**Rear brake caliper with parking brake**

**Who and why**
- Garages and parts dealers need a right rear disc brake caliper for a passenger car. The pedal and the parking cable must both work it.
- It is sold ready to bolt on, without pads, disc, hose or cable.
- 100,000 a year. Middle price: after safety, cost decides the sale.

**What it must do**
- Pedal: at least 1,300 N m of braking torque at 100 bar, with a pad friction of 0.4.
- Proof: 150 bar without leaks or lasting deformation.
- Parking: at least 12 kN of clamping from a 600 N cable pull, within 30 mm of cable travel. It lets go when the cable slackens.
- Wear: takes up 9 mm on each pad by itself, for pedal and cable alike.
- Bleeds on the car, where straight up lies 57° round from the wheel's outward radius.

**Room and mass**
- At most 200 mm wide along the disc's rim and 215 mm long along the axle.
- At most 42 mm beyond the disc's outboard face (wheel spokes), and within 210 mm of the wheel's axis (rim).
- At most 4.5 kg.

**What it must fit**
- Disc 300 x 12 mm. Nothing but the pads may touch it.
- Two pads, 16 mm thick with backing. Their ears are 12 mm high, 122 mm across the tips and centred 125 mm from the wheel's axis.
- Knuckle: two M12 x 1.5 bolts from inboard, 146 mm apart, on a line 94 mm from the wheel's axis. The knuckle's faces lie 26 mm inboard of the disc.
- Hose: M10 x 1 banjo bolt; glycol brake fluid.
- Cable: the sheath's end fits a 15 mm hole; the wire ends in a loop.

**Environment**
- Road salt, mud and water, beside a hot disc, for years without service.

**Design reasoning**

**What the brief asks of the clamp**

The pads press about 128 mm from the wheel's axis. Two pads at a friction of 0.4 need 1,300 / (2 x 0.4 x 0.128) = 12.7 kN to make the torque. At 100 bar that is 1,270 mm² of piston, or 40.2 mm across. I take 42.8 mm: 1,439 mm², 14.4 kN and 1,470 N m. Each pad then drags with 5.75 kN. The proof pressure raises the clamp to 21.6 kN.

**One cylinder, inboard of the disc**

A fixed caliper needs a cylinder on each side. Outboard there are 42 mm, and the pad takes 16. The remaining 26 mm would have to hold 9 mm of wear travel, some 15 mm of guided piston and a floor of about 6 mm. That is 30 mm, so it doesn't fit.

A floating housing needs only two fingers out there. The piston pushes the inner pad, and the reaction slides the housing inboard until the fingers press the outer one. With new pads the fingers end 37 mm beyond the disc.

The housing slides on two pins 150 mm apart, which makes the caliper 181 mm wide. At 170 mm apart it would be 201 mm, over the limit. The pins are 9.9 mm in 10 mm bores, and 34 mm of each is still inside when the outer pad is worn to its plate. Three flats on each pin hold grease and let air out of the blind bore.

**Pad drag goes straight to the knuckle**

The pads' ears bear in slots in the carrier, so the pins carry no braking torque. The carrier is a plate with two bosses that reach over the disc. Its legs are 24 mm thick at the knuckle's bolts, because the outer pad's drag twists them.

A tie across the bosses' outboard ends would steady them. A bar of 10 x 15 mm over the gap of about 110 mm adds 0.12 kg, and mass is already over its limit, so I leave it out.

The disc runs in a 16 mm slot through each boss, 2 mm clear of each face. A wider slot would cut into the seats that worn pads still need.

**Turning 600 N into 12 kN**

The lever gives the cable an arm of 39 mm at 28°, where I expect the pads to be clamped: 600 N x 39 mm = 23 N m. The mechanism advances 0.026 mm a degree, or 1.49 mm a radian. Without friction that gives 15.6 kN, so it must be about 77% efficient.

A sliding screw of the same lead, 15 mm in mean diameter, reaches about 65% at a friction of 0.1, before its thrust face loses anything. Three balls between two ramps roll instead, and a needle bearing takes the thrust. The balls are 9.525 mm, in 10 mm tracks. The lever's full 40° gives 1.04 mm of lift for 25 mm of cable.

The ramps don't lock themselves. The car's hand lever holds the cable, and two springs close everything on release.

The lever must sit at the right angle to the tracks. One flat on the shaft and one in the lever's hole set it, and a knurl takes out the play. The tracks run 2° past home in each ramp, which absorbs 4° of error at the lever.

**Taking up 18 mm of wear with 1 mm of lift**

An adjuster nut on a steep screw makes up the difference. Its 28 mm thread sits inside the piston. Behind the ramp it would lengthen the caliper from 195 to 223 mm, over the limit.

The nut's cone seats in the piston. When the parking brake pushes, the cone's friction torque is about 3.1 N mm for each newton (0.1 x 11.4 / sin 21.8°). The 10 mm lead can produce at most 1.6, so the nut can't spin and acts as a strut. When the piston moves ahead of it, a 75 N wave washer pushes the nut after it, and it spins along the screw.

At high pressure the housing stretches, and the nut must not count that as wear. Fluid also pushes on its 10 mm nose, with 7.9 N a bar. Above about 13 bar the total passes the inner spring's 180 N; the screw then moves along with the nut, and adjustment stops.

**Keeping fluid in and air out**

A seal of rectangular section grips the piston and draws it back on release. An O-ring with a back-up ring seals the parking shaft. All rubber is EPDM, because the fluid is glycol. The bleed port points 57° round from the radius, at the top of the chamber. One of the three keyways that stop the output ramp turning lies under it and vents the ramp's chamber.

**Iron or aluminium**

Aluminium would save mass, and there is room for the deeper ribs that it needs. But I estimate 295 MPa at the roots of the bridge at proof pressure. Ductile iron of a 500-7 grade yields at about 320, cast aluminium at roughly 250. Iron is also the cheaper casting, so I keep it, but the 0.2 kg over the limit must still come off.

**How the pieces are made**

- Housing and carrier: sand cast with cores, the housing in a 500-7 grade and the carrier in 600-3, then machined and zinc plated. This asks for draft, and for stock on the fitting faces. The gap between the fingers, about 51 mm, lets the boring tools reach the cylinder. Both roots of the bridge keep their cast 7 mm radius.
- Piston, ramps, nut and guide pins: cold formed, then machined. The guide pins are zinc plated. The ramps are case hardened, but the adjuster's screw is not, so its teeth stay tough.
- Lever and cable bracket: 5 mm S355 from progressive dies, with bend radii of one thickness in a cold-forming grade. Both are coated in zinc flake.
- Spring holder and ball cage: pressed from 1 mm sheet.
- Boots and seals: moulded. Springs: coiled, and the return spring coated in zinc flake. Bleed screw: turned from hexagon bar.
- Bought: balls, needle bearings, bush, O-rings, back-up ring, snap rings, washers, bolts, bracket screw, lever nut and dust plug.

**Order of assembly**

1. Fit the bush, shaft seals, thrust bearing and input ramp in the housing, then the bracket and lever seal.
2. Press on the lever while an anvil through the open bore backs the ramp. Fit its nut and the return spring.
3. Add cage, balls, output ramp, inner spring, holder and snap ring.
4. Fit the piston seal and boot, and wind in the piston with its adjuster. Fit the bleed screw and dust plug.
5. Put the guide pins and their boots in the carrier, and bolt on the housing.

**Check against the brief**

- Torque: met, 1,470 N m.
- Proof at 150 bar: to be tested. The margin at the bridge is small. With the pads dragging, the carrier's slot root is estimated at 220 MPa at 5.75 kN a pad, and at 330 at 1.5 times that. The housing's 500-7 grade would yield there, at about 320. So the carrier is cast in a 600-3 grade, which yields at about 370 MPa but is harder to machine.
- Parking clamp of 12 kN: to be tested; it needs 77% efficiency. Release: to be tested.
- Cable travel: 25 mm at full stroke, inside the 30. That the pads clamp before the lever's stop is to be tested.
- Wear of 18 mm: the travel is there, as 8 mm of thread is still engaged after 20 mm. That the nut follows by itself is to be tested.
- Bleeding: the port is at the top; to be tested.
- Size: met. 181 mm wide (limit 200), 195 mm long (215), 37 mm outboard (42), and 187 mm from the wheel's axis at the lever's horn (210).
- Mass: missed, 4.7 kg against 4.5. The iron castings and thick carrier legs cause it. Some 28 cm³ of iron must come off the castings, clear of the bridge and slot roots; where they can spare it has to be worked out.
- Disc clearance: 1.96 mm cold at the slot's corners. A cast wall 1.3 mm out leaves 0.66 mm; a hot disc is to be tested.
- Interfaces: met at nominal size for the knuckle (bolts 146 mm apart, 94 mm from the wheel's axis, faces 26 mm from the disc), hose (M10 x 1) and cable (15 mm hole). The pads' slots are drawn at the ears' own 12 and 122 mm, so a sliding clearance must still be set, then tested. Heat at the seals and fluid, mud and water at the boots, and years of use: not shown, to be tested. Corrosion: to be tested. Bare, the lever, cable bracket and return spring wouldn't last years of salt, so they have zinc flake, as do the pin bolts and lever nut, at a small extra cost. The guide pins' heads stand outside their boots, where rust could creep in and seize the pins, so these are zinc plated. Cost: not costed; pieces, machining and assembly have still to be priced.

Weak spots that stay open:

- The lever's stop tab is narrow. A full cable pull against it yields the root of its relief locally, so it suits an occasional overstroke only. The tab and its neck must be made wider before release.
- In the last 3° of stroke the lever pushes the return spring slightly aside. One of the spring's hooks must move to clear it.
- The housing's saddle and bridge meet the barrel without blends. They need cast radii, and the stress there at 150 bar has to be worked out.

The model that follows still has the extra 0.2 kg. That holds up its release, because the brief limits the mass.

design.py (build123d, millimetres) builds the pieces and their assembly, and ends with product, the parts list, where each made piece names the folder of its shop programs. Its other words: bodies: what moves as one, the first standing still; joins: how the copies of a body hold; joints: a tree, each at 0 in the pose drawn; holds_by: the pair that keeps a setting, or hand, or load; flexible: thin and springy; stops: copies that meet at the end of a range; couples: gears, screws, belts and cables; followers: pushed along until they touch; springs: their two ends; order: each copy with the way it comes from, and how far; show: about six seconds of the product at work; stands: false if it is held, hung or bolted down; mounted: what a wall, door or bench holds; comes_out: pulls right out; planet: wheels on a carrier; bends: pressed aside as the other moves; part_of: the larger machine; yearly: how many are made in a year; spec: the ratings, loads, sizes and flows of such a product; lead: screwed in along its way. Part 1 of 2:

FILE: design.py
"""Rear floating brake caliper with a ball-ramp parking brake and a wear adjuster in the piston."""
from functools import cache
from math import acos, copysign, cos, degrees, radians, sin, tan

from build123d import *


# The bore lies on Y: +Y is outboard, +Z points away from the wheel's axis. Outlines are corners (u, v) or (u, v, radius).
AXIS_HEIGHT = 51.5
WHEEL_Z = -128  # of a 300 x 12 disc between two 16 mm pads
STOCK = 2  # on the machined faces of the castings
THIRDS = (0, 120, 240)
STROKE, CLAMPED = 40, 28  # degrees of the lever: to its stop, and until the pads are clamped

# Housing, as cast
MOUTH_Y, FINGER_Y, REAR_Y, SPIGOT_Y = 30, 80, -63, -71
BARREL_R, COLLAR_R, NECK_R, SPIGOT_D = 28, 31.5, 21, 23
THROAT_Z, THROAT_R, FINGER_GAP = -67, 98.5, 51  # arch over the pads, and the boring tools' way in
FINGER_PAD_R, BRIDGE_ROOT_R = 94, 7  # both roots of the bridge stay as cast: the fingers' faces are machined short of them
WINDOW_X, WINDOW_END_Y, DECK_Z, VALLEY_Z, SHOULDER_Z, SEAM_X, SEAM_Z = 23.9, 83, 32.5, 27.5, 14, 54.8, 17
PIN_X, PIN_Z, EAR_R = 75, 16.5, 10.5
PINS = (-PIN_X, PIN_X)
BRIDGE_SECTION = [(35, -17, 5), (41, 0, 30), (47, 10, 20), (54, 15, 3.5), (53.5, 24.5, 4), (46.5, 29, 2.5), (43.5, 60)]
BRIDGE_CROWN = [(-20, -60), (-20, 22, 8), (-9, 32, 14), (-3, 47.5, 7), (20, 50.5, 60), (64, 50.5, 60), (102, 45, 8), (97, 15, 60), (88, -25), (88, -60)]
EAR_PLAN = [(20, -16.5, 10), (48, -10, 30), (95, -10), (95, 2.3)]
SADDLE_SECTION, SADDLE_END_Y = [(-18, 10), (-12, 27.5, 6), (3, 31.5, 40), (22, 26.5, 8), (26, 8)], -47.5
CLAMP_PAD, CLAMP_PAD_Z = [(-19.5, -23, 2), (-6, -23, 2), (-6, -6, 2), (-19.5, -6, 2)], -25
RIB_FLAT, RIB_FLAT_AT = [(-6, -12, 2), (8, -12, 3), (8, 12, 3), (-7, 12, 2)], Pos(34, 9, 46.2) * Rot(7, 10, 0)  # on each rib, for the fixture
REAR_BOSS_AT, REAR_BOSS_R, REAR_BOSS_Y, BOSS_ROOT_Y = (-5, 15), 10, -59, -38

# Housing, as machined
EAR_SEAT_Y, EAR_FACE_Y, EAR_HOLE_D, EAR_SPOT_D = -11.5, 2.5, 9, 24
SCREW_AT, BRACKET_PAD_AT, LOWER_PAD_AT = (11, -20), (12, 22), (-9.5, -18)
SCREW_D, SCREW_PITCH, SCREW_L, SCREW_TAP_L, SCREW_DRILL_L = 6, 1, 14, 11, 14
BORE_D, BORE_END_Y, CHAMBER_D, FLOOR_Y = 42.9, -26, 34, -52
RECESS_D, RECESS_Y, BEAD_D, BEAD_W = 54, 18, 56.4, 2.6  # takes the piston boot and its bead
GROOVE_D, GROOVE_Y, GROOVE_W, ROLLBACK = 48.6, 10.5, 4, 0.5  # takes the piston seal
BLEED_AT = -57  # degrees from +Z; on the car this side is uppermost
KEYWAY_D, KEYWAY_R, KEYWAY_Y = 14, 13, -40  # for the pushrod's lobes; the one under the bleed port also vents the ramp's chamber
KEYWAYS = [(KEYWAY_R * sin(radians(BLEED_AT + a)), KEYWAY_R * cos(radians(BLEED_AT + a))) for a in THIRDS]
CLIP_D, CLIP_Y, CLIP_W = 35, -29, 1.3  # groove for a snap ring SB 34
GLAND_D, GLAND_L, LAND_D, LAND_Y = 18.2, 4, 15.2, -58.5  # an O-ring 15 x 2, squeezed 19%, and a back-up ring that shuts the gap at the land
BACKUP_T, LEAD_IN, LEAD_IN_L, GLAND_ANGLE = 1.2, 0.5, 1.5, 30  # shaft and gland both lead the O-ring in
BUSH_D, BUSH_L, BUSH_GRIP = 17, 12, 0.06
PORT_D, PORT_PITCH = 10, 1  # M10 x 1, for the bleed screw and the hose's banjo bolt
BLEED_PORT = Pos(0, -19.5, 0) * Rot(0, 0, 12) * Rot(0, BLEED_AT, 0)
BLEED_FACE, BLEED_SEAT, BLEED_TAP_L, BLEED_HOLE_D, BLEED_HOLE_END = 42.5, 25.5, 12, 3, 18
BLEED_BOSS = [(0, 15), (14.5, 15), (10.8, BLEED_FACE, 2), (0, BLEED_FACE)]
INLET_PORT = Pos(0, -35, 0) * Rot(0, 55, 0)
INLET_FACE, INLET_TAP_L, INLET_DRILL_L, INLET_HOLE_D, INLET_HOLE_L, INLET_SLANT = 43, 13, 16, 3, 18, 18
INLET_HOLE = Pos(0, 0, INLET_FACE - INLET_DRILL_L / 2) * Rot(INLET_SLANT, 0, 0)  # slants through the port, and opens ahead of the pushrod's lobe
INLET_BOSS, INLET_LUG, INLET_LUG_H = [(12, -13, 6), (12, 24, 3)], 12, 7

# Carrier
MOUNT_Y, PLATE_Y, BOSS_Y, BOSS_END_Y = 30, 46, 36, 88
CARRIER_PLATE = [(0, -35.5, 40), (26, -32.5, 40), (46, -37, 12), (53, -24, 6), (53.5, 7, 3), (59, 13, 6), (65, 30, 5), (79, 30.5, 10), (89, 23, 4), (89, 3, 20),
                 (87.5, -48.5, 14), (62, -48, 10), (42, -52, 20), (20, -46, 100), (0, -46)]
CARRIER_BOSS = [(54, -19, 4), (54, 9, 6), (58.5, 17, 10), (65.5, 30, 5), (79, 30.5, 10), (90, 23, 4), (91, -3, 4), (63, -19, 4)]
FLANK_WAIST = [(89.2, PLATE_Y - 1), (88.5, 52), (88.5, 63), (92, 66), (95, 66), (95, PLATE_Y - 1)]
FLANK_NOTCH = [(83, 60, 3), (95, 60), (95, 80), (83, 80, 3)]
MOUNT_STEP, MOUNT_PAD_D, MOUNT_PAD_AT = 1.5, 63, (82, -25)
DISC_CLEAR_R, DISC_SLOT, SLOT_ROOT_R = 154.5, (54, 70), 5  # 2 mm from the disc's faces and corners; no wider, so that worn pads stay in their seats
LEG_PAD = [(54.5, 5), (54.5, -32, 7), (62, -46, 8), (85, -46, 12), (87, 5)]  # thickens each leg, which the outer pad's drag twists
MOUNT_X, MOUNT_Z, MOUNT_D, MOUNT_PITCH = 73, -34, 12, 1.5  # M12 x 1.5, for the knuckle's bolts
PAD_SEAT_X, PAD_SEAT_Z, PAD_SEAT_H = 61, -3, 12  # slots for the pads' ears
PAD_DRAG = 5750  # newtons on each seat, at 100 bar and a friction of 0.4: about what locks the wheel
PIN_BORE_D, PIN_BORE_Y, REAM = 10, 80, 0.2
NOSE_D, NOSE_Y, NOSE_GROOVE_D, NOSE_GROOVE_W, NOSE_CLEAR_R, NOSE_ROOT_R = 17, 31, 15, 2, 18.5, 2

# Guide pins, with their boots and M8 bolts
PIN_D, PIN_SHANK_Y, PIN_END_Y, PIN_NECK_D, PIN_NECK_Y = 9.9, 20.5, 73, 14, 17.5
PIN_FLAT = 4.5  # three flats, this far from the axis, hold grease and let the air out of the blind bore
CUFF_D, CUFF = 11.6, (14, 16.5)  # groove for the boot
FLOAT = (-4.2, 8)  # where the housing stands with new pads, and with the outer one worn to its plate
PIN_COLLAR_D, PIN_COLLAR_Y, PIN_HEAD_Y, PIN_AF = 21, 13, 11, 16
PIN_COLLAR = [(PIN_COLLAR_D / 2, PIN_HEAD_Y, 0.5), (PIN_COLLAR_D / 2, PIN_COLLAR_Y, 0.5), (PIN_NECK_D / 2, PIN_COLLAR_Y, 0.5), (PIN_NECK_D / 2, PIN_NECK_Y)]
BOOT_WALL, BOOT_RIBS = 0.9, 16
PIN_CUFF = [(9, PIN_COLLAR_Y, 0.5), (9, 17.5), (7.6, 17.5), (7.1, CUFF[1]), (5.45, CUFF[1]), (5.45, CUFF[0]), (7.1, CUFF[0]), (7.5, PIN_COLLAR_Y)]
NOSE_CUFF = [(7.1, BOSS_Y), (7.1, BOSS_Y - NOSE_GROOVE_W), (8.6, BOSS_Y - NOSE_GROOVE_W), (8.6, 32), (11, 32, 0.5), (11, BOSS_Y, 0.5)]
PIN_FOLDS = [(8.5, 17), (8.5, 19.4), (5.9, 20), (5.9, 21.9), (12, 23.7), (12, 25.8), (5.9, 26.1), (5.9, 28.2), (11, 28.6), (11, 30.6), (9.5, 31.3), (9.5, 32.5)]  # the middle of the wall
BOLT_D, BOLT_PITCH, BOLT_L, BOLT_AF, BOLT_HEAD_H, NUT_H, FLANGE_D, PIN_TAP_L, PIN_DRILL_L = 8, 1.25, 25, 13, 9, 8, 18, 13, 16

# Bleed screw, from its tip, and the inlet's dust plug
BLEED_L, BLEED_AF, BLEED_CONE_Z, BLEED_CROSS_Z, BLEED_CROSS_D = 36.5, 11, 0.8, 4.6, 2
BLEED_CONE = [(BLEED_HOLE_D / 2 - BLEED_CONE_Z, 0), (3.6, 2.9), (3.6, 6.2), (PORT_D / 2, 7.6)]
BLEED_RELIEF_D, BLEED_RELIEF = 8.6, (20, 21.5)
BLEED_SHOULDER = [(PORT_D / 2, BLEED_RELIEF[1]), (BLEED_AF / 2, BLEED_RELIEF[1]), (6.4, 22)]
BLEED_NIPPLE = [(6.4, 26.5), (5.2, 27.2), (4.4, 27.2), (3, 30.5), (3, 32), (4, 33), (4, 34.5), (2.8, BLEED_L)]
PLUG_D, PLUG_T, PLUG_L = 21, 2.5, 10

# Ball ramp
BALL_D, BALL_Y, TRACK_R, TRACK_D = 9.525, -41, 10, 10  # 3/8 inch balls in grooves of 52.5%: 3400 MPa at 12 kN, on a patch 4 wide
TRACK_FROM, TRACK_TO = -2, 30  # degrees; each release leaves the balls in the deep ends of both tracks, which bear a timing error of 4 degrees
LIFT, TRACK_LIFT = 0.026, (TRACK_D - BALL_D) / 2  # LIFT: mm a degree
RAMP_D, RAMP_T, RAMP_GAP, ROOT_R = 32, 6, 4, 0.6
INPUT_Y, OUTPUT_Y = BALL_Y - RAMP_GAP / 2, BALL_Y + RAMP_GAP / 2
SHAFT_D, SHAFT_PLAY, SHAFT_END_Y, SOCKET_AF, SOCKET_L = 15, 0.04, -87.5, 4, 3
DRIVE_D, DRIVE_GRIP, DRIVE_L = 10, 0.08, 4.5  # with a straight knurl RAA 1, whose crests stand 0.25 higher and cut their own serration into the lever
CAGE_D, CAGE_T, CAGE_HOLE_D = 33, 1, 9.7
LOBE_D, LOBE_ROOT_R, PILOT_D, PILOT_Y = 13.6, 4, 15.5, -28
LOBES = [BLEED_AT + a - 90 for a in THIRDS]
HOLDER_T, HOLDER_D, HOLDER_FLANGE_D, HOLDER_TOP_Y, HOLDER_HOLE_D = 1, 27, 33.6, -11, 12
HOLDER_INSIDE = [(HOLDER_FLANGE_D / 2, CLIP_Y - HOLDER_T), (HOLDER_D / 2 - HOLDER_T, CLIP_Y - HOLDER_T, 3),
                 (HOLDER_D / 2 - HOLDER_T, HOLDER_TOP_Y - HOLDER_T, 2), (HOLDER_HOLE_D / 2, HOLDER_TOP_Y - HOLDER_T)]
HOLDER_OUTSIDE = [(HOLDER_HOLE_D / 2, HOLDER_TOP_Y), (HOLDER_D / 2, HOLDER_TOP_Y, 3), (HOLDER_D / 2, CLIP_Y, 2), (HOLDER_FLANGE_D / 2, CLIP_Y)]
INNER_SPRING_D, INNER_SPRING_WIRE, INNER_SPRING_L = 21.5, 2.5, HOLDER_TOP_Y - HOLDER_T - OUTPUT_Y - RAMP_T
RACE_D, NEEDLE_D, WASHER_T, CORD_D, SNAP_W, SNAP_T = 28, 2, 1, 2, 2.3, 1.2  # thrust bearings AXK 1528, O-rings and snap rings

# Piston and wear adjuster
PISTON_D, PISTON_FACE_Y, PISTON_END_Y, PISTON_BORE_D, SKIRT_D, SKIRT_Y = 42.8, 36, -21, 30, 38, 2
BOOT_GROOVE_D, BOOT_GROOVE_Y, BOOT_GROOVE_W = 39.4, 30.5, 2.5
NOTCH_W, NOTCH_L, NOTCH_R, VENT_D = 6, 2, 15, 2
VENT = Plane((PISTON_D / 2, 0, 28), z_dir=(-cos(radians(13)), 0, sin(radians(13))))  # opens under the boot, well ahead of the piston seal
SEAL_H, SEAL_W = 3.4, 2.8
CONE_D, CONE_Y, CONE_END_Y, CONE_SLOPE, GUIDE_D, GUIDE_END_Y = 26, 17, 26, 0.4, 10, 33  # the cone holds over twice the thread's torque, and lets go
PISTON_OUTSIDE = [(PISTON_D / 2 - 0.6, PISTON_END_Y), (PISTON_D / 2, PISTON_END_Y + 2), (PISTON_D / 2, PISTON_FACE_Y - 0.5), (PISTON_D / 2 - 0.5, PISTON_FACE_Y)]
PISTON_INSIDE = [(GUIDE_D / 2, GUIDE_END_Y), (GUIDE_D / 2, CONE_END_Y + 0.8), (GUIDE_D / 2 + 0.4, CONE_END_Y), (CONE_D / 2 - CONE_SLOPE * (CONE_END_Y - CONE_Y), CONE_END_Y),
                 (CONE_D / 2, CONE_Y), (PISTON_BORE_D / 2, CONE_Y), (PISTON_BORE_D / 2, SKIRT_Y + 4), (SKIRT_D / 2, SKIRT_Y), (SKIRT_D / 2, PISTON_END_Y)]
PISTON_BOOT_WALL, PISTON_BEAD = 0.8, [(19, 30.3), (22.5, 30.3), (22.5, 33.2, 1), (19, 33.2)]
HOUSING_BEAD = [(21.6, RECESS_Y), (BEAD_D / 2 + 0.3, RECESS_Y), (BEAD_D / 2 + 0.3, RECESS_Y + 2.9), (25, RECESS_Y + 2.9), (21.6, RECESS_Y + 2)]
PISTON_FOLDS = [(26.4, RECESS_Y + 2), (26.4, 35), (24.25, 35), (24.25, 22), (22.1, 22), (22.1, 31)]  # the middle of the wall
ADJUSTER_D, ADJUSTER_LEAD, ADJUSTER_PITCH, ADJUSTER_Y, ADJUSTER_END_Y = 10, 10, 2, -10, 18  # Tr 10 x 10 P2: at 19.5 degrees it can't lock itself
SCREW_ROOT_D, NUT_CORE_D, NUT_ROOT_D, THREAD_TIP, THREAD_ANGLE, RELIEF_D, RELIEF_W = 7.5, 8, 10.5, 0.7, 30, 7.4, 4
PUSHROD_STEM = [(PILOT_D / 2, OUTPUT_Y + RAMP_T, ROOT_R), (PILOT_D / 2, PILOT_Y), (ADJUSTER_D / 2, PILOT_Y, ROOT_R),
                (ADJUSTER_D / 2, ADJUSTER_END_Y - 1), (ADJUSTER_D / 2 - 1, ADJUSTER_END_Y), (0, ADJUSTER_END_Y)]
NUT_D, NUT_END_Y, NUT_FLANGE_Y, NUT_FACE_Y, NUT_NOSE_D, NUT_NOSE_Y, NUT_HOLE_Y = 14.8, -10, 15, 25, 9.96, 31.5, 22
NUT_SHAPE = [(NUT_D / 2 - 0.5, NUT_END_Y), (NUT_D / 2, NUT_END_Y + 0.5), (NUT_D / 2, NUT_FLANGE_Y), (CONE_D / 2, NUT_FLANGE_Y), (CONE_D / 2, CONE_Y),
             (CONE_D / 2 - CONE_SLOPE * (NUT_FACE_Y - CONE_Y), NUT_FACE_Y), (NUT_NOSE_D / 2, NUT_FACE_Y), (NUT_NOSE_D / 2, NUT_NOSE_Y - 0.4), (NUT_NOSE_D / 2 - 0.4, NUT_NOSE_Y)]
NUT_GROOVE_D, NUT_GROOVE_Y, NUT_GROOVE_W, NUT_SEAL_D, NUT_CORD_D = 7.5, 28, 2.1, 7, 1.5  # takes an O-ring 7 x 1.5, squeezed 17%; the ground nose leaves it a gap of 0.02
WAVE_D, WAVE_OUTER_D, WAVE_T, WAVE_H = 22, 29.6, 0.4, 2  # as fitted; its 75 N and the fluid spin the nut, while the inner spring's 180 N holds the screw back
WAVE_Y = NUT_FLANGE_Y - NEEDLE_D - WASHER_T - WAVE_H
STACK_CLIP_D, STACK_CLIP_Y = 31, WAVE_Y - WASHER_T - SNAP_T  # groove for a snap ring SB 30

# Lever and cable bracket. A flange is (root, heading, width, [(bend angle, flat after it), ...]).
PLATE, BEND_R = 5, 5
LEVER_Y, LEVER_HUB_R = -73, 12.5
INDEX_FLAT = 4.2  # from the axis: one flat on the shaft and in the lever times the lever to the tracks
DRIVE_CONE_D, KNURL_Y = 9.4, LEVER_Y - 3.5  # a plain cone lets the lever find the flat before the knurl bites
DRIVE_SEAT = [(DRIVE_CONE_D / 2, LEVER_Y - DRIVE_L), *[((DRIVE_D + DRIVE_GRIP) / 2, y) for y in (KNURL_Y, LEVER_Y)]]
LEVER_HORN = ((9, 24), 90, 19, [(36, 5), (-36, 0)])
LEVER_ARM = ((24, 6.4), -20, 9, [(20, 5), (-20, 0)])
BRACKET_EYE = ((-45, -11.5), 243, 21, [(82, 0)])
BRACKET_ARM = ((8, -33), -33, 9, [(58, 0)])
BRACKET_STOP = ((13.5, 32.5), 0, 9, [(90, 8), (-25, 0)])
STOP_RELIEF = (11.5, 28, 1)  # a shallow bend relief leaves the tab a broad neck, for the cable's pull at full stroke
BRACKET_HOLES = [(SPIGOT_D + 0.2, (0, 0)), (SCREW_D + 0.4, SCREW_AT)]  # spigot and shank take the cable's torque in shear
EYE_D, EYE_R, EYE_OUT = 15, 13.5, 9
LEVER_SEAL = [(11, 0), (13.5, 0), (13.5, 2), (12.4, 3.2), (11.2, 5.5), (10, 5.5), (11, 3.1)]
SPRING_D, SPRING_WIRE, SPRING_COILS = 13.6, 1.5, 13
BRACKET_NOTCH, LEVER_NOTCH = (3, 10.5), (-2, 2.6)  # where the spring's loops hang on the arms
CABLE_PULL, CABLE_HOOK = 600, (-6.5, 16.5)  # newtons, and where the cable hangs on the horn


def outline(*corners):
    with BuildSketch() as face:
        Polygon(*[c[:2] for c in corners], align=None)
        for x, y, radius in (c for c in corners if len(c) == 3):
            fillet(face.vertices().sort_by_distance((x, y, 0))[0], radius)
    return face.sketch


def both(half):
    """Corners on +X, followed by their mirror images."""
    return [*half, *[(-x, *rest) for x, *rest in reversed(half) if x]]


def prism(plane, corners, start, end, draft=0):
    with BuildPart() as part:
        with BuildSketch(plane.offset(start)):
            add(outline(*corners))
        extrude(amount=end - start, taper=draft)
    return part.part


def along_y(corners, start, end):
    return prism(Plane.XZ, corners, -end, -start)


def turned(corners, plane=Plane.XZ, axis=Axis.Z, arc=360):
    with BuildPart() as part:
        with BuildSketch(plane):
            add(outline(*corners))
        revolve(axis=axis, revolution_arc=arc)
    return part.part


def about_y(corners, x=0, z=0):
    return Pos(x, 0, z) * turned(corners, Plane.XY, Axis.Y)


def folds(middle, wall):
    """A bellows, from the middle line of its wall."""
    with BuildPart() as part:
        with BuildSketch(Plane.XZ):
            with BuildLine():
                FilletPolyline(middle, radius=wall)
                offset(amount=wall / 2)
            make_face()
        revolve(axis=Axis.Z)
    return part.part


def hexagon(across_flats, start, end):
    with BuildPart() as part:
        with BuildSketch(Plane.XY.offset(start)):
            RegularPolygon(across_flats / 2, 6, major_radius=False)
        extrude(amount=end - start)
    return part.part


def steps(*rows):
    """The profile of a stepped shaft or bore, from rows (diameter, from, to)."""
    return [(0, rows[0][1]), *[(d / 2, z) for d, *ends in rows for z in ends], (0, rows[-1][2])]


def ring(inner, outer, start, end):
    return [(inner / 2, start), (outer / 2, start), (outer / 2, end), (inner / 2, end)]


def point(d, angle=118):
    """The length of a drill's point."""
    return d / 2 / tan(radians(angle / 2))


def drilled(d, mouth, end, angle=118):
    return [(0, mouth), (d / 2, mouth), (d / 2, end), (0, end + copysign(point(d, angle), end - mouth))]


def tapped(d, pitch, mouth, tap_end, end):
    return [(0, mouth), (d / 2, mouth), (d / 2, tap_end), *drilled(d - pitch, tap_end, end)[1:]]


def creases(part):
    """The edges at which faces meet at an angle."""
    normals = {}
    for face in part.faces():
        for edge in face.edges():
            normals.setdefault(edge, []).append(face.normal_at(edge @ 0.5))
    return ShapeList(e for e, n in normals.items() if len(n) == 2 and n[0].get_angle(n[1]) > 3)


def about_throat(corners):
    return about_y(corners, 0, THROAT_Z)


def cast_throat():
    """The room for the pads and the disc."""
    face, root = FINGER_Y - STOCK, FINGER_Y + 0.5
    return about_throat([(0, MOUTH_Y), *[(THROAT_R, y, BRIDGE_ROOT_R) for y in (MOUTH_Y, root)], (FINGER_PAD_R - 4, root, 3), (FINGER_PAD_R - 8, face), (0, face)])

def bridge():
    """Two ribs on a deck, round the window, and the fingers that press the outer pad."""
    with BuildPart() as valley:
        add(prism(Plane.XY, both([(WINDOW_X, -30), (WINDOW_X, 50)]), 20, 60, -2))
        add(prism(Plane.YZ, [(-40, VALLEY_Z), (5, VALLEY_Z, 15), (15, DECK_Z, 15), (60, DECK_Z), (60, 70), (-40, 70)], -40, 40), mode=Mode.INTERSECT)
        fillet(creases(valley.part).filter_by(lambda e: e.center().Z < DECK_Z + 0.5 and -30 < e.center().Y < 50), 9)
    window = prism(Plane.XY, both([(WINDOW_X, MOUTH_Y, 9), (WINDOW_X, WINDOW_END_Y, 17)]), 20, 60, -2)
    underside = prism(Plane.YZ, [(-30, -30), (-30, 25), (-6, 25), (-6, SHOULDER_Z), (50, SHOULDER_Z), (50, -30)], -60, 60)
    flat = RIB_FLAT_AT * prism(Plane.XY, RIB_FLAT, 0, -5, -20)
    gap = along_y(both([(FINGER_GAP / 2 + 1, -30), (FINGER_GAP / 2 - 0.3, 32, 23)]), 60, 110)
    with BuildPart() as part:
        add(along_y(both(BRIDGE_SECTION), -25, 110))
        add(turned(BRIDGE_CROWN, Plane.YZ, Axis((0, 0, WHEEL_Z), (0, 1, 0))), mode=Mode.INTERSECT)
        fillet(creases(part.part), 3)
        add([valley.part, window], mode=Mode.SUBTRACT)
        fillet(creases(part.part).filter_by(lambda e: e.center().Z > 42 or e.center().Y < -3), 2)
        add([along_y([(side * (SEAM_X - 2), SEAM_Z - 2), (side * SEAM_X, SEAM_Z - 0.6), (side * SEAM_X, SEAM_Z + 0.6), (side * (SEAM_X - 2), SEAM_Z + 2)], 0, 92)
             for side in (-1, 1)])  # the ground-off seam between core and mould
        add([flat, flat.mirror(Plane.YZ)])
        add(underside, mode=Mode.SUBTRACT)
        add([cast_throat(), gap], mode=Mode.SUBTRACT)
    return part.part


def ears():
    with BuildPart() as part:
        with BuildSketch(Plane.XZ):
            with Locations((0, PIN_Z)):
                SlotCenterToCenter(2 * PIN_X, 2 * EAR_R)
        extrude(amount=25, both=True)
        add(prism(Plane.XY, both(EAR_PLAN), 0, 30, 2), mode=Mode.INTERSECT)
        fillet(creases(part.part), 2)
        add([about_y(steps((2 * EAR_R - 1, EAR_FACE_Y + STOCK, EAR_SEAT_Y - STOCK)), x, PIN_Z) for x in PINS])
    return part.part


def saddle():
    """The raised back of the barrel."""
    with BuildPart() as part:
        add(along_y(SADDLE_SECTION, -60, 20))
        add(prism(Plane.YZ, [(SADDLE_END_Y, 0), (SADDLE_END_Y + 1, 40), (30, 40), (30, 0)], -40, 40), mode=Mode.INTERSECT)
        fillet(part.faces().sort_by(Axis.Y)[0].edges().filter_by(lambda e: e.center().Z > 11), 2.5)
    return part.part


def inlet_boss():
    """Its lug keeps the hose's banjo from turning."""
    with BuildPart() as part:
        add(prism(Plane.XY, both(INLET_BOSS), 10, INLET_FACE + STOCK, 1))
        fillet(part.faces().sort_by(Axis.Z)[-1].edges(), 2.2)
        add(prism(Plane.XY, both([(10.5, INLET_LUG + 0.5, 2), (10.5, 23, 2)]), INLET_FACE - 3, INLET_FACE + INLET_LUG_H, 2))
        fillet(part.faces().sort_by(Axis.Z)[-1].edges(), 1.5)
    return part.part


@cache
def housing_casting():
    rear, spigot = REAR_Y - STOCK, SPIGOT_Y - STOCK
    rear_boss = about_y([(0, BOSS_ROOT_Y), (REAR_BOSS_R, BOSS_ROOT_Y), (REAR_BOSS_R, REAR_BOSS_Y, 2), (0, REAR_BOSS_Y)], *REAR_BOSS_AT)
    with BuildPart() as part:
        add(about_y([(0, MOUTH_Y), (COLLAR_R, MOUTH_Y), (COLLAR_R, 15, 12), (BARREL_R, 8, 12), (BARREL_R, -42, 14), (NECK_R, -55, 3),
                     (NECK_R, rear), (SPIGOT_D / 2 + STOCK, rear), (SPIGOT_D / 2 + STOCK, spigot), (0, spigot)]))
        for boss, blend in ((ears(), 4), (BLEED_PORT * turned(BLEED_BOSS), 5), (INLET_PORT * inlet_boss(), 2), (rear_boss, 2)):
            before = part.part
            add(boss)
            fillet(new_edges(before, boss, combined=part.part), blend)
        for x, z in (SCREW_AT, BRACKET_PAD_AT, LOWER_PAD_AT):  # the bracket's three seats
            add(along_y([(x - 7.5, 0), (x + 7.5, 0), (x + 6.8, z + copysign(7, z), 6.5), (x - 6.8, z + copysign(7, z), 6.5)], rear, BOSS_ROOT_Y))
        add(prism(Plane.XY.offset(CLAMP_PAD_Z), CLAMP_PAD, 0, 15, -2))
        add([saddle(), bridge()])  # their roots meet the barrel without blends
    return part.part


def make_housing():
    lip = GROOVE_Y + GROOVE_W  # the chamfer ahead of the seal lets it flex, and draw the piston back
    lead_in = FLOOR_Y - LEAD_IN / tan(radians(GLAND_ANGLE))
    throat = about_throat(steps((2 * FINGER_PAD_R, BOSS_Y, FINGER_Y)))
    bore = [about_y(steps((RECESS_D, MOUTH_Y + 1, RECESS_Y + BEAD_W), (BEAD_D, RECESS_Y + BEAD_W, RECESS_Y), (BORE_D, RECESS_Y, BORE_END_Y), (CHAMBER_D, BORE_END_Y, FLOOR_Y),
                          (GLAND_D, FLOOR_Y, FLOOR_Y - GLAND_L), (LAND_D, FLOOR_Y - GLAND_L, LAND_Y), (BUSH_D, LAND_Y, SPIGOT_Y - 5))),
            about_y([(0, GROOVE_Y), (GROOVE_D / 2, GROOVE_Y), (GROOVE_D / 2, lip), (BORE_D / 2 + ROLLBACK, lip), (BORE_D / 2 - 1, lip + ROLLBACK + 1), (0, lip + ROLLBACK + 1)]),
            about_y(steps((CLIP_D, CLIP_Y, CLIP_Y + CLIP_W))),
            about_y([(0, FLOOR_Y), (GLAND_D / 2 + LEAD_IN, FLOOR_Y), (GLAND_D / 2, lead_in), (0, lead_in)]),
            *[about_y(drilled(KEYWAY_D, 0, KEYWAY_Y, 140), x, z) for x, z in KEYWAYS]]
    rear = [about_y([(SPIGOT_D / 2, REAR_Y), (40, REAR_Y), (40, -80), (0, -80), (0, SPIGOT_Y), (SPIGOT_D / 2, SPIGOT_Y)]),
            about_y(tapped(SCREW_D, SCREW_PITCH, REAR_Y - 1, REAR_Y + SCREW_TAP_L, REAR_Y + SCREW_DRILL_L), *SCREW_AT)]
    seats = [about_y(steps((EAR_SPOT_D, -20, EAR_SEAT_Y), (EAR_HOLE_D, EAR_SEAT_Y, EAR_FACE_Y), (EAR_SPOT_D, EAR_FACE_Y, 10)), x, PIN_Z) for x in PINS]
    bleed = [turned(tapped(PORT_D, PORT_PITCH, BLEED_FACE + 1, BLEED_FACE - BLEED_TAP_L, BLEED_SEAT + point(PORT_D - PORT_PITCH - BLEED_HOLE_D))),
             turned(steps((BLEED_HOLE_D, BLEED_HOLE_END, BLEED_FACE)))]
    inlet = [turned(tapped(PORT_D, PORT_PITCH, INLET_FACE + 1, INLET_FACE - INLET_TAP_L, INLET_FACE - INLET_DRILL_L)),
             INLET_HOLE * turned(steps((INLET_HOLE_D, -INLET_HOLE_L, 0))),
             prism(Plane.XY, both([(20, -16), (20, INLET_LUG)]), INLET_FACE, INLET_FACE + 10)]
    with BuildPart() as part:
        add(housing_casting())
        add([throat, *bore, *rear, *seats, *[BLEED_PORT * cut for cut in bleed], *[INLET_PORT * cut for cut in inlet]], mode=Mode.SUBTRACT)
    return part.part


def carrier_core():
    """The disc's slot, and the reliefs on the flanks of the bosses."""
    flank = [prism(Plane.XY, FLANK_WAIST, -10, 40), prism(Plane.XY, FLANK_NOTCH, -12, 2.5)]
    with BuildPart() as part:
        add(about_y([(0, DISC_SLOT[0]), *[(DISC_CLEAR_R, y, SLOT_ROOT_R) for y in DISC_SLOT], (0, DISC_SLOT[1])], 0, WHEEL_Z))
        add(flank)
        mirror(flank, Plane.YZ)
    return part.part


@cache
def carrier_casting():
    """A plate with two long bosses that reach over the disc and carry the outer pad."""
    with BuildPart() as part:
        add(prism(Plane.XZ, both(CARRIER_PLATE), -PLATE_Y, MOUNT_STEP - MOUNT_Y, 1.5))
        with BuildPart() as boss:
            add(prism(Plane.XZ.offset(-PLATE_Y), CARRIER_BOSS, 0, PLATE_Y - BOSS_END_Y, 1))
            fillet(boss.faces().sort_by(Axis.Y)[-1].edges(), 2)
            add(prism(Plane.XZ.offset(-PLATE_Y), LEG_PAD, 0, PLATE_Y - DISC_SLOT[0] - 0.5, 30))
        mirror(boss.part, Plane.YZ)
        add(carrier_core(), mode=Mode.SUBTRACT)
    return part.part


def make_carrier():
    nose = [(0, NOSE_Y), (NOSE_D / 2, NOSE_Y), (NOSE_D / 2, BOSS_Y - NOSE_GROOVE_W), (NOSE_GROOVE_D / 2, BOSS_Y - NOSE_GROOVE_W), (NOSE_GROOVE_D / 2, BOSS_Y),
            (NOSE_CLEAR_R, BOSS_Y, NOSE_ROOT_R), (NOSE_CLEAR_R, 0), (0, 0)]
    mount = [(0, MOUNT_Y - 1), (MOUNT_D / 2 + 1.5, MOUNT_Y - 1), (MOUNT_D / 2, MOUNT_Y + 0.5), (MOUNT_D / 2, DISC_SLOT[0] + 1), (0, DISC_SLOT[0] + 1)]
    with BuildPart() as part:
        add(carrier_casting())
        with BuildSketch(Plane.XZ.offset(-MOUNT_Y)):  # the two faces that bear on the knuckle
            with Locations(*[(side * MOUNT_PAD_AT[0], MOUNT_PAD_AT[1] + 40) for side in (-1, 1)]):
                SlotCenterToCenter(80, MOUNT_PAD_D, 90)
        extrude(amount=2 * MOUNT_STEP, mode=Mode.SUBTRACT)
        for side in (-1, 1):
            add([about_y(nose, side * PIN_X, PIN_Z), about_y(tapped(PIN_BORE_D, REAM, 0, PIN_BORE_Y - 0.5, PIN_BORE_Y), side * PIN_X, PIN_Z),
                 about_y(mount, side * MOUNT_X, MOUNT_Z)], mode=Mode.SUBTRACT)
        with BuildSketch(Plane.XZ):
            with Locations((0, PAD_SEAT_Z)):
                Rectangle(2 * PAD_SEAT_X, PAD_SEAT_H)
        extrude(amount=-BOSS_END_Y - 1, mode=Mode.SUBTRACT)
    return part.part


def pin_shank(stock=0):
    return [(PIN_D / 2 + stock, PIN_SHANK_Y - 2 * stock), (PIN_D / 2 + stock, PIN_END_Y - 1.6 - 2 * stock), (PIN_D / 2 - 0.8, PIN_END_Y), (0, PIN_END_Y)]


def make_guide_pin():
    with BuildPart() as part:
        add(turned([(0, PIN_HEAD_Y), *PIN_COLLAR, *pin_shank()]))
        add(hexagon(PIN_AF, EAR_FACE_Y, PIN_HEAD_Y))
        add(turned(tapped(BOLT_D, BOLT_PITCH, EAR_FACE_Y, EAR_FACE_Y + PIN_TAP_L, EAR_FACE_Y + PIN_DRILL_L)), mode=Mode.SUBTRACT)
        add(turned(ring(CUFF_D, PIN_AF, *CUFF)), mode=Mode.SUBTRACT)
        with BuildSketch(Plane.XY.offset(PIN_SHANK_Y)):
            Circle(2 * PIN_D)
            RegularPolygon(PIN_FLAT, 3, major_radius=False, mode=Mode.SUBTRACT)
        extrude(amount=PIN_END_Y - PIN_SHANK_Y, mode=Mode.SUBTRACT)
    return part.part


def make_pin_boot():
    """Its beads are stretched by 6% into grooves of the carrier's nose and the pin's neck; its folds open by 15 mm."""
    with BuildPart() as part:
        add([folds(PIN_FOLDS, BOOT_WALL), turned(PIN_CUFF), turned(NOSE_CUFF)])
        with PolarLocations(NOSE_CUFF[-1][0] - 0.2, BOOT_RIBS), Locations((0, 0, BOSS_Y - NOSE_GROOVE_W)):
            Cylinder(0.6, 2.8)
    return part.part


def flanged_hexagon(height):
    with BuildPart() as part:
        add(hexagon(BOLT_AF, 0, height))
        add(turned([(0, 0), (FLANGE_D / 2, 0), (FLANGE_D / 2, height - 1.5), (BOLT_AF / 2 - 0.3, height), (0, height)]), mode=Mode.INTERSECT)
        add(turned([(0, 0), (FLANGE_D / 2, 0), (FLANGE_D / 2, 1.4, 0.6), (6, 2.6), (0, 2.6)]))
    return part.part


def make_pin_bolt():
    with BuildPart() as part:
        add([flanged_hexagon(BOLT_HEAD_H), turned([(0, 0), (BOLT_D / 2, 0), (BOLT_D / 2, 0.8 - BOLT_L), (BOLT_D / 2 - 0.8, -BOLT_L), (0, -BOLT_L)])])
    return part.part


def make_lever_nut():
    with BuildPart() as part:
        add(flanged_hexagon(NUT_H))
        add(turned([(0, 0), (BOLT_D / 2 + 0.8, 0), (BOLT_D / 2, 0.8), (BOLT_D / 2, NUT_H - 0.6), (BOLT_D / 2 + 0.6, NUT_H), (0, NUT_H)]), mode=Mode.SUBTRACT)
    return part.part


def make_bleed_screw():
    """Its cone shuts the housing's drilling; half a turn lets air through the cross hole and up the stem."""
    with BuildPart() as part:
        add(turned([(0, 0), *BLEED_CONE, *BLEED_SHOULDER, *BLEED_NIPPLE, (0, BLEED_L)]))
        add(hexagon(BLEED_AF, 0, BLEED_L), mode=Mode.INTERSECT)
        add([turned(ring(BLEED_RELIEF_D, BLEED_AF, *BLEED_RELIEF)), turned(drilled(BLEED_HOLE_D, BLEED_L, BLEED_CROSS_Z - 0.5))], mode=Mode.SUBTRACT)
        with Locations((0, 0, BLEED_CROSS_Z)):
            Cylinder(BLEED_CROSS_D / 2, PORT_D, rotation=(90, 0, 0), mode=Mode.SUBTRACT)
    return part.part


def make_dust_plug():
    """Keeps the inlet clean until the hose is fitted."""
    with BuildPart() as part:
        add(turned(steps((PORT_D, -PLUG_L, 0), (PLUG_D, 0, PLUG_T))))
        add(hexagon(PORT_D / 2, -PLUG_L / 2, PLUG_T), mode=Mode.SUBTRACT)
    return part.part


def root_of(flange):
    """The two corners at which a flange leaves its plate, anticlockwise."""
    (x, y), heading, width, _ = flange
    return [(x + side * width / 2 * sin(radians(heading)), y - side * width / 2 * cos(radians(heading))) for side in (1, -1)]


def hinge(angle):
    return Pos(0, 0, PLATE + BEND_R if angle > 0 else -BEND_R)


def tip_of(flange, bends_done=None):
    """Where a flange goes on after its bends."""
    root, heading, _, bends = flange
    place = Pos(*root) * Rot(0, 0, heading - 90)
    for angle, flat in bends[:bends_done]:
        place = place * hinge(angle) * Rot(angle, 0, 0) * hinge(angle).inverse() * Pos(0, flat)
    return place


def bent(flange, tip):
    """A flange's bends and flats, and its tip, whose corners are (across, out)."""
    _, _, width, bends = flange
    with BuildPart() as part:
        for n, (angle, flat) in enumerate(bends):
            place = tip_of(flange, n)
            with BuildSketch(Plane(place * Rot(90, 0, 0))):
                Rectangle(width, PLATE, align=(Align.CENTER, Align.MIN))
            revolve(axis=Axis((place * hinge(angle)).position, Plane(place).x_dir * copysign(1, angle)), revolution_arc=abs(angle))
            if flat:
                add(tip_of(flange, n + 1) * prism(Plane.XY, both([(width / 2, -flat), (width / 2, 0)]), 0, PLATE))
        add(tip_of(flange) * prism(Plane.XY, [(-width / 2, 0), (width / 2, 0), *tip], 0, PLATE))
    return part.part


LEVER_OUTLINE = [(-20, 0.5, LEVER_HUB_R), (-2, -20.5, LEVER_HUB_R), (19.5, -1, 3), *root_of(LEVER_ARM), (22.5, 14, 2), (18.5, 20.5, 4), *root_of(LEVER_HORN), (-0.5, 14.5, 9)]
LEVER_FLANGES = [(LEVER_HORN, [(1, 14, 5), (-6.5, 14, 1.5), (-2, 22, 2), (-10.5, 22, 5), (-13.5, 13, 5), (-8.5, 4.5, 9)]),
                 (LEVER_ARM, [(3.5, 8.5, 2), (-5.5, 8.5, 1.5), (-5.5, 5, 1), (-0.5, 4.5, 1), (-0.5, 0.5, 1)])]
BRACKET_OUTLINE = [*root_of(BRACKET_EYE), (-31.5, -9, 7), (-15, -20.5, 20), (2, -33.5, 10), *root_of(BRACKET_ARM), (19.5, -25, 6), (19.5, -10, 10),
                   (20.5, 8, 10), (18, 19, 6), STOP_RELIEF, *root_of(BRACKET_STOP), (9.5, 37, 2), (1.5, 25, 1), (1.5, 21.5, 1), (-52.5, -5.3, 3)]
BRACKET_FLANGES = [(BRACKET_EYE, both([(EYE_R, 4, 6), (EYE_R, EYE_OUT + EYE_R, EYE_R - 0.1)])),
                   (BRACKET_ARM, [(5.5, 7, 1), (0.8, 7.5, 1), (0.8, 13, 1), (5.5, 13, 1), (5.5, 18, 2), (-4.5, 18, 2)]),
                   (BRACKET_STOP, both([(4.5, 5.5, 1.5)]))]


def make_lever():
    """The cable's loop drops over the horn; the return spring hangs on the arm."""
    with BuildPart() as part:
        add([prism(Plane.XY, LEVER_OUTLINE, 0, PLATE), *[bent(*f) for f in LEVER_FLANGES]])
        with BuildSketch():
            Circle(DRIVE_D / 2)
            split(bisect_by=Plane.XZ.offset(-INDEX_FLAT))
        extrude(amount=PLATE, mode=Mode.SUBTRACT)
    return part.part

def make_cable_bracket():
    """An eye for the cable's sheath, an arm for the spring, and a tab that stops the lever: its horn at rest, its arm at full stroke."""
    with BuildPart() as part:
        add([prism(Plane.XY, BRACKET_OUTLINE, 0, PLATE), *[bent(*f) for f in BRACKET_FLANGES]])
        for d, spot in BRACKET_HOLES:
            with Locations(spot):
                Hole(d / 2)
        with Locations(tip_of(BRACKET_EYE) * Pos(0, EYE_OUT, PLATE)):
            Hole(EYE_D / 2, PLATE)
    return part.part


def track():
    """A ball's track: a helical groove with round ends, whose centre line passes z = 0 where the ball rests."""
    path = Pos(0, 0, TRACK_FROM * LIFT) * Rot(0, 0, TRACK_FROM) * Edge.make_helix(360 * LIFT, (TRACK_TO - TRACK_FROM) * LIFT, TRACK_R)
    with BuildPart() as groove:
        with BuildSketch(Plane(path @ 0, z_dir=path % 0)):
            Circle(TRACK_D / 2)
        sweep(path=path, is_frenet=True)
        with Locations(path @ 0, path @ 1):
            Sphere(TRACK_D / 2 + 0.01, rotation=(0, 0, 180))
    return groove.part


def lobe_span():
    """The angle from a lobe's middle to the centres of its two root radii."""
    rim, lobe = RAMP_D / 2 + LOBE_ROOT_R, LOBE_D / 2 + LOBE_ROOT_R
    return degrees(acos((rim**2 + KEYWAY_R**2 - lobe**2) / (2 * rim * KEYWAY_R)))


def lobed_disc():
    """The pushrod's ramp, with round lobes on the keyways' circle."""
    polar = lambda r, a: Vector(r, 0).rotate(Axis.Z, a)
    with BuildSketch() as plate:
        Circle(RAMP_D / 2)
        for a in LOBES:
            centre, roots = polar(KEYWAY_R, a), [polar(RAMP_D / 2 + LOBE_ROOT_R, a + side * lobe_span()) for side in (-1, 1)]
            Polygon((0, 0), roots[0], centre, roots[1], align=None)
            with Locations(centre):
                Circle(LOBE_D / 2)
            with Locations(roots):
                Circle(LOBE_ROOT_R, mode=Mode.SUBTRACT)
    return plate.sketch


def journal(rim, stock=0):
    """The input ramp's shaft with its lead-in for the O-ring, and the back of its disc, which runs on the needles."""
    r, back = (SHAFT_D - SHAFT_PLAY) / 2 + stock, INPUT_Y - RAMP_T - stock
    return [(r - LEAD_IN, LEVER_Y), (r, LEVER_Y + LEAD_IN_L), (r, back, ROOT_R), (rim, back)]


def make_input_ramp():
    """A key in its socket turns it until its flat enters the lever's; an anvil in the open bore then backs its disc while the lever is pressed over the knurl."""
    with BuildPart() as part:
        add(turned([*steps((BOLT_D, SHAFT_END_Y, LEVER_Y - DRIVE_L))[:-1], *DRIVE_SEAT, *journal(RAMP_D / 2), (RAMP_D / 2, INPUT_Y), (0, INPUT_Y)]))
        add(prism(Plane.XY, both([(DRIVE_D, -DRIVE_D), (DRIVE_D, -INDEX_FLAT)]), SHAFT_END_Y, LEVER_Y), mode=Mode.SUBTRACT)
        add(hexagon(SOCKET_AF, SHAFT_END_Y, SHAFT_END_Y + SOCKET_L), mode=Mode.SUBTRACT)
        add([Pos(0, 0, BALL_Y + TRACK_LIFT) * Rot(0, 0, a) * track() for a in THIRDS], mode=Mode.SUBTRACT)
    return part.part


def thread_grooves(root_d, open_d, shift=0):
    """Each start of the adjuster's thread, in four lengths."""
    length = (ADJUSTER_END_Y - ADJUSTER_Y + RELIEF_W) / 4
    start, wide = ADJUSTER_Y - RELIEF_W + 1 + shift, THREAD_TIP / 2 + abs(open_d - root_d) / 2 * tan(radians(THREAD_ANGLE / 2))
    with BuildPart() as turn:
        with BuildSketch(Plane.XZ):
            add(outline((root_d / 2, -THREAD_TIP / 2), (root_d / 2, THREAD_TIP / 2), (open_d / 2, wide), (open_d / 2, -wide)))
        sweep(path=Edge.make_helix(ADJUSTER_LEAD, length, root_d / 2), is_frenet=True)
    return [Pos(0, 0, start + n * length) * Rot(0, 0, a + 360 * n * length / ADJUSTER_LEAD) * turn.part
            for n in range(4) for a in range(0, 360, 360 * ADJUSTER_PITCH // ADJUSTER_LEAD)]


def make_pushrod():
    """The output ramp and the adjuster's screw in one. Its three lobes slide in the housing's keyways."""
    neck = RELIEF_D / 2
    with BuildPart() as part:
        with BuildSketch(Plane.XY.offset(OUTPUT_Y)):
            add(lobed_disc())
        extrude(amount=RAMP_T)
        add(turned([*steps((RAMP_D - 1, OUTPUT_Y, OUTPUT_Y + RAMP_T))[:-1], *PUSHROD_STEM]))
        add(turned([(neck, ADJUSTER_Y), (neck, ADJUSTER_Y - RELIEF_W), (neck + 2, ADJUSTER_Y - RELIEF_W), (neck + 2, ADJUSTER_Y + 2)]), mode=Mode.SUBTRACT)
        for groove in thread_grooves(SCREW_ROOT_D, ADJUSTER_D + 0.4):
            add(groove, mode=Mode.SUBTRACT)
        add([Pos(0, 0, BALL_Y - TRACK_LIFT) * Rot(180, 0, a) * track() for a in THIRDS], mode=Mode.SUBTRACT)
    return part.part


def make_ball_cage():
    with BuildPart() as part:
        with BuildSketch():
            Circle(CAGE_D / 2)
            with PolarLocations(TRACK_R, 3):
                Circle(CAGE_HOLE_D / 2, mode=Mode.SUBTRACT)
        extrude(amount=CAGE_T)
    return part.part


def make_spring_holder():
    return turned(HOLDER_INSIDE + HOLDER_OUTSIDE)


def make_piston():
    with BuildPart() as part:
        add(turned([*PISTON_OUTSIDE, (0, PISTON_FACE_Y), (0, GUIDE_END_Y), *PISTON_INSIDE]))
        add([turned(ring(BOOT_GROOVE_D, RECESS_D, BOOT_GROOVE_Y, BOOT_GROOVE_Y + BOOT_GROOVE_W)),
             turned(steps((STACK_CLIP_D, STACK_CLIP_Y, STACK_CLIP_Y + CLIP_W)))], mode=Mode.SUBTRACT)
        with BuildSketch(Plane.XY.offset(PISTON_FACE_Y)):  # notches for the pad's pin and the wind-back tool
            with PolarLocations(NOTCH_R + NOTCH_W, 2, 90):
                SlotCenterToCenter(2 * NOTCH_W, NOTCH_W)
        extrude(amount=-NOTCH_L, mode=Mode.SUBTRACT)
        with BuildSketch(VENT.offset(-1)):  # vents the room ahead of the nut's seal, so that high pressure locks the cone
            Circle(VENT_D / 2)
        extrude(amount=PISTON_D / 2 - 2, mode=Mode.SUBTRACT)
    return part.part


def make_adjuster_nut():
    """Its cone is a clutch: seated in the piston it can't spin, and the steep thread is a solid strut."""
    with BuildPart() as part:
        add(turned([(0, NUT_END_Y), *NUT_SHAPE, (0, NUT_NOSE_Y)]))
        add([turned(drilled(NUT_CORE_D, NUT_END_Y, NUT_HOLE_Y)), turned(steps((NUT_ROOT_D + 0.1, NUT_HOLE_Y - RELIEF_W, NUT_HOLE_Y))),
             turned(ring(NUT_GROOVE_D, CONE_D, NUT_GROOVE_Y, NUT_GROOVE_Y + NUT_GROOVE_W))], mode=Mode.SUBTRACT)
        for groove in thread_grooves(NUT_ROOT_D, NUT_CORE_D - 0.4, ADJUSTER_PITCH / 2):
            add(groove, mode=Mode.SUBTRACT)
    return part.part


def make_piston_seal():
    """Rectangular in section; the piston squeezes it by 15%."""
    return turned(ring(GROOVE_D - 2 * SEAL_H, GROOVE_D, GROOVE_Y + GROOVE_W - SEAL_W, GROOVE_Y + GROOVE_W))


def make_piston_boot():
    """A rolling fold for 28 mm of travel. Both beads are squeezed by 10 to 14%, and the piston locks the outer one in its groove."""
    with BuildPart() as part:
        add([folds(PISTON_FOLDS, PISTON_BOOT_WALL), turned(HOUSING_BEAD), turned(PISTON_BEAD)])
    return part.part


def make_lever_seal():
    """Stretched onto the spigot; its conical lip is bent in by the back of the lever."""
    return turned(LEVER_SEAL)


def make_return_spring():
    return turned(ring(SPRING_D - 2 * SPRING_WIRE, SPRING_D, 0, SPRING_L))


def make_inner_spring():
    return turned(ring(INNER_SPRING_D - 2 * INNER_SPRING_WIRE, INNER_SPRING_D, 0, INNER_SPRING_L))


def make_bracket_screw():
    """ISO 7380."""
    with BuildPart() as part:
        add(turned([(0, -SCREW_L), (SCREW_D / 2 - 0.6, -SCREW_L), (SCREW_D / 2, 0.6 - SCREW_L), (SCREW_D / 2, 0), (5.25, 0), (5.25, 1, 0.4), (3.6, 3.3, 3), (0, 3.3)]))
        add(hexagon(4, 1.2, 4), mode=Mode.SUBTRACT)
    return part.part


def make_ring(outer, thickness):
    """A bought bush, washer or back-up ring."""
    return turned(ring(SHAFT_D, outer, 0, thickness))


def make_thrust_bearing(thickness):
    """Its cage is thinner than its needles, and clears the root of a shaft."""
    with BuildPart() as part:
        add(make_ring(RACE_D, thickness))
        chamfer(part.edges().filter_by(GeomType.CIRCLE).group_by(SortBy.RADIUS)[0], 0.4)
    return part.part


def make_wave_washer():
    swing = (WAVE_H - WAVE_T) / 2 + 0.1
    rims = [Spline([(d / 2 * cos(radians(a)), d / 2 * sin(radians(a)), (WAVE_H - WAVE_T) / 2 + swing * cos(radians(3 * a))) for a in range(0, 360, 15)], periodic=True) for d in (WAVE_D, WAVE_OUTER_D)]
    return Solid.extrude(Face.make_surface_from_curves(*[rim.edge() for rim in rims]), (0, 0, WAVE_T))


def make_snap_ring(outer):
    return turned(ring(outer - 2 * SNAP_W, outer, 0, SNAP_T), arc=335)


AXIS = Pos(0, 0, AXIS_HEIGHT)
INLINE = AXIS * Rot(-90, 0, 0)  # a turned piece's Z is the caliper's Y
ON_BRACKET, ON_LEVER = AXIS * Pos(0, REAR_Y, 0) * Rot(90, 0, 0), AXIS * Pos(0, LEVER_Y, 0) * Rot(90, 0, 0)
BLEED, INLET = Plane(AXIS * BLEED_PORT * Pos(0, 0, BLEED_SEAT - BLEED_CONE_Z)), Plane(AXIS * INLET_PORT * Pos(0, 0, INLET_FACE))
SPRING_ENDS = [(ON_BRACKET * tip_of(BRACKET_ARM) * Pos(*BRACKET_NOTCH, PLATE / 2)).position, (ON_LEVER * tip_of(LEVER_ARM) * Pos(*LEVER_NOTCH, PLATE / 2)).position]
SPRING_AXIS = SPRING_ENDS[1] - SPRING_ENDS[0]
SPRING_L = SPRING_AXIS.length
BALL_SEATS = [(INLINE * Rot(0, 0, a) * Pos(TRACK_R, 0, BALL_Y)).position for a in THIRDS]
CABLE = Plane(ON_BRACKET * tip_of(BRACKET_EYE) * Pos(0, EYE_OUT, PLATE / 2))
HOOK, APPLIED = [(ON_LEVER * Rot(0, 0, a) * tip_of(LEVER_HORN) * Pos(*CABLE_HOOK, PLATE / 2)).position for a in (0, CLAMPED)]
CABLE_ARM = abs((APPLIED - AXIS.position).cross((CABLE.origin - APPLIED).normalized()).Y)


def at(y):
    return INLINE * Pos(0, 0, y)


if __name__ == "__main__":
    pin, boot, bolt = make_guide_pin(), make_pin_boot(), make_pin_bolt()
    ball, washer = Sphere(BALL_D / 2), make_ring(RACE_D, WASHER_T)
    assembly = Compound(children=[
        AXIS * make_carrier(),  # Carrier-1
        AXIS * make_housing(),  # Housing-1
        *[Pos(x, 0, PIN_Z) * INLINE * pin for x in PINS],  # Guide pin
        *[Pos(x, 0, PIN_Z) * INLINE * boot for x in PINS],  # Pin boot
        *[AXIS * Pos(x, EAR_SEAT_Y, PIN_Z) * Rot(90, 0, 0) * bolt for x in PINS],  # Pin bolt
        BLEED.location * make_bleed_screw(),  # Bleed screw-1
        INLET.location * make_dust_plug(),  # Dust plug-1
        ON_BRACKET * make_cable_bracket(),  # Cable bracket-1
        ON_BRACKET * Pos(*SCREW_AT, PLATE) * make_bracket_screw(),  # Bracket screw-1
        ON_BRACKET * Pos(0, 0, PLATE) * make_lever_seal(),  # Lever seal-1
        ON_LEVER * make_lever(),  # Lever-1
        ON_LEVER * Pos(0, 0, PLATE) * make_lever_nut(),  # Lever nut-1
        Plane(SPRING_ENDS[0], x_dir=SPRING_AXIS.cross(Vector(1, -0.4, 0)), z_dir=SPRING_AXIS).location * make_return_spring(),  # Return spring-1
        at(SPIGOT_Y) * make_ring(BUSH_D + BUSH_GRIP, BUSH_L),  # Shaft bush-1
        at(FLOOR_Y - GLAND_L) * make_ring(GLAND_D, BACKUP_T),  # Back-up ring-1
        at(FLOOR_Y - GLAND_L + BACKUP_T + CORD_D / 2) * Torus((SHAFT_D + CORD_D) / 2, CORD_D / 2),  # Shaft seal-1
        at(FLOOR_Y) * make_thrust_bearing(NEEDLE_D + WASHER_T),  # Shaft bearing-1
        INLINE * make_input_ramp(),  # Input ramp-1
        at(BALL_Y - CAGE_T / 2) * make_ball_cage(),  # Ball cage-1
        *[Pos(seat) * ball for seat in BALL_SEATS],  # Ball
        INLINE * make_pushrod(),  # Pushrod-1
        at(OUTPUT_Y + RAMP_T) * make_inner_spring(),  # Inner spring-1
        INLINE * make_spring_holder(),  # Spring holder-1
        at(CLIP_Y) * make_snap_ring(CLIP_D),  # Holder ring-1
        INLINE * make_piston_seal(),  # Piston seal-1
        INLINE * make_piston_boot(),  # Piston boot-1
        INLINE * make_piston(),  # Piston-1
        INLINE * make_adjuster_nut(),  # Adjuster nut-1
        at(NUT_GROOVE_Y + NUT_GROOVE_W / 2) * Torus((NUT_SEAL_D + NUT_CORD_D) / 2, NUT_CORD_D / 2),  # Nut seal-1
        at(NUT_FLANGE_Y - NEEDLE_D) * make_thrust_bearing(NEEDLE_D),  # Nut bearing-1
        *[at(y) * washer for y in (WAVE_Y + WAVE_H, WAVE_Y - WASHER_T)],  # Thrust washer
        at(WAVE_Y) * make_wave_washer(),  # Wave washer-1
        at(STACK_CLIP_Y) * make_snap_ring(STACK_CLIP_D),  # Piston ring-1
    ])


def made(folder, material, finish):
    return {"folder": folder, "material": material, "finish": finish}


def put(*copies, way=(0, 1, 0), travel=170):
    return {"put": copies, "from": way, "travel": travel}
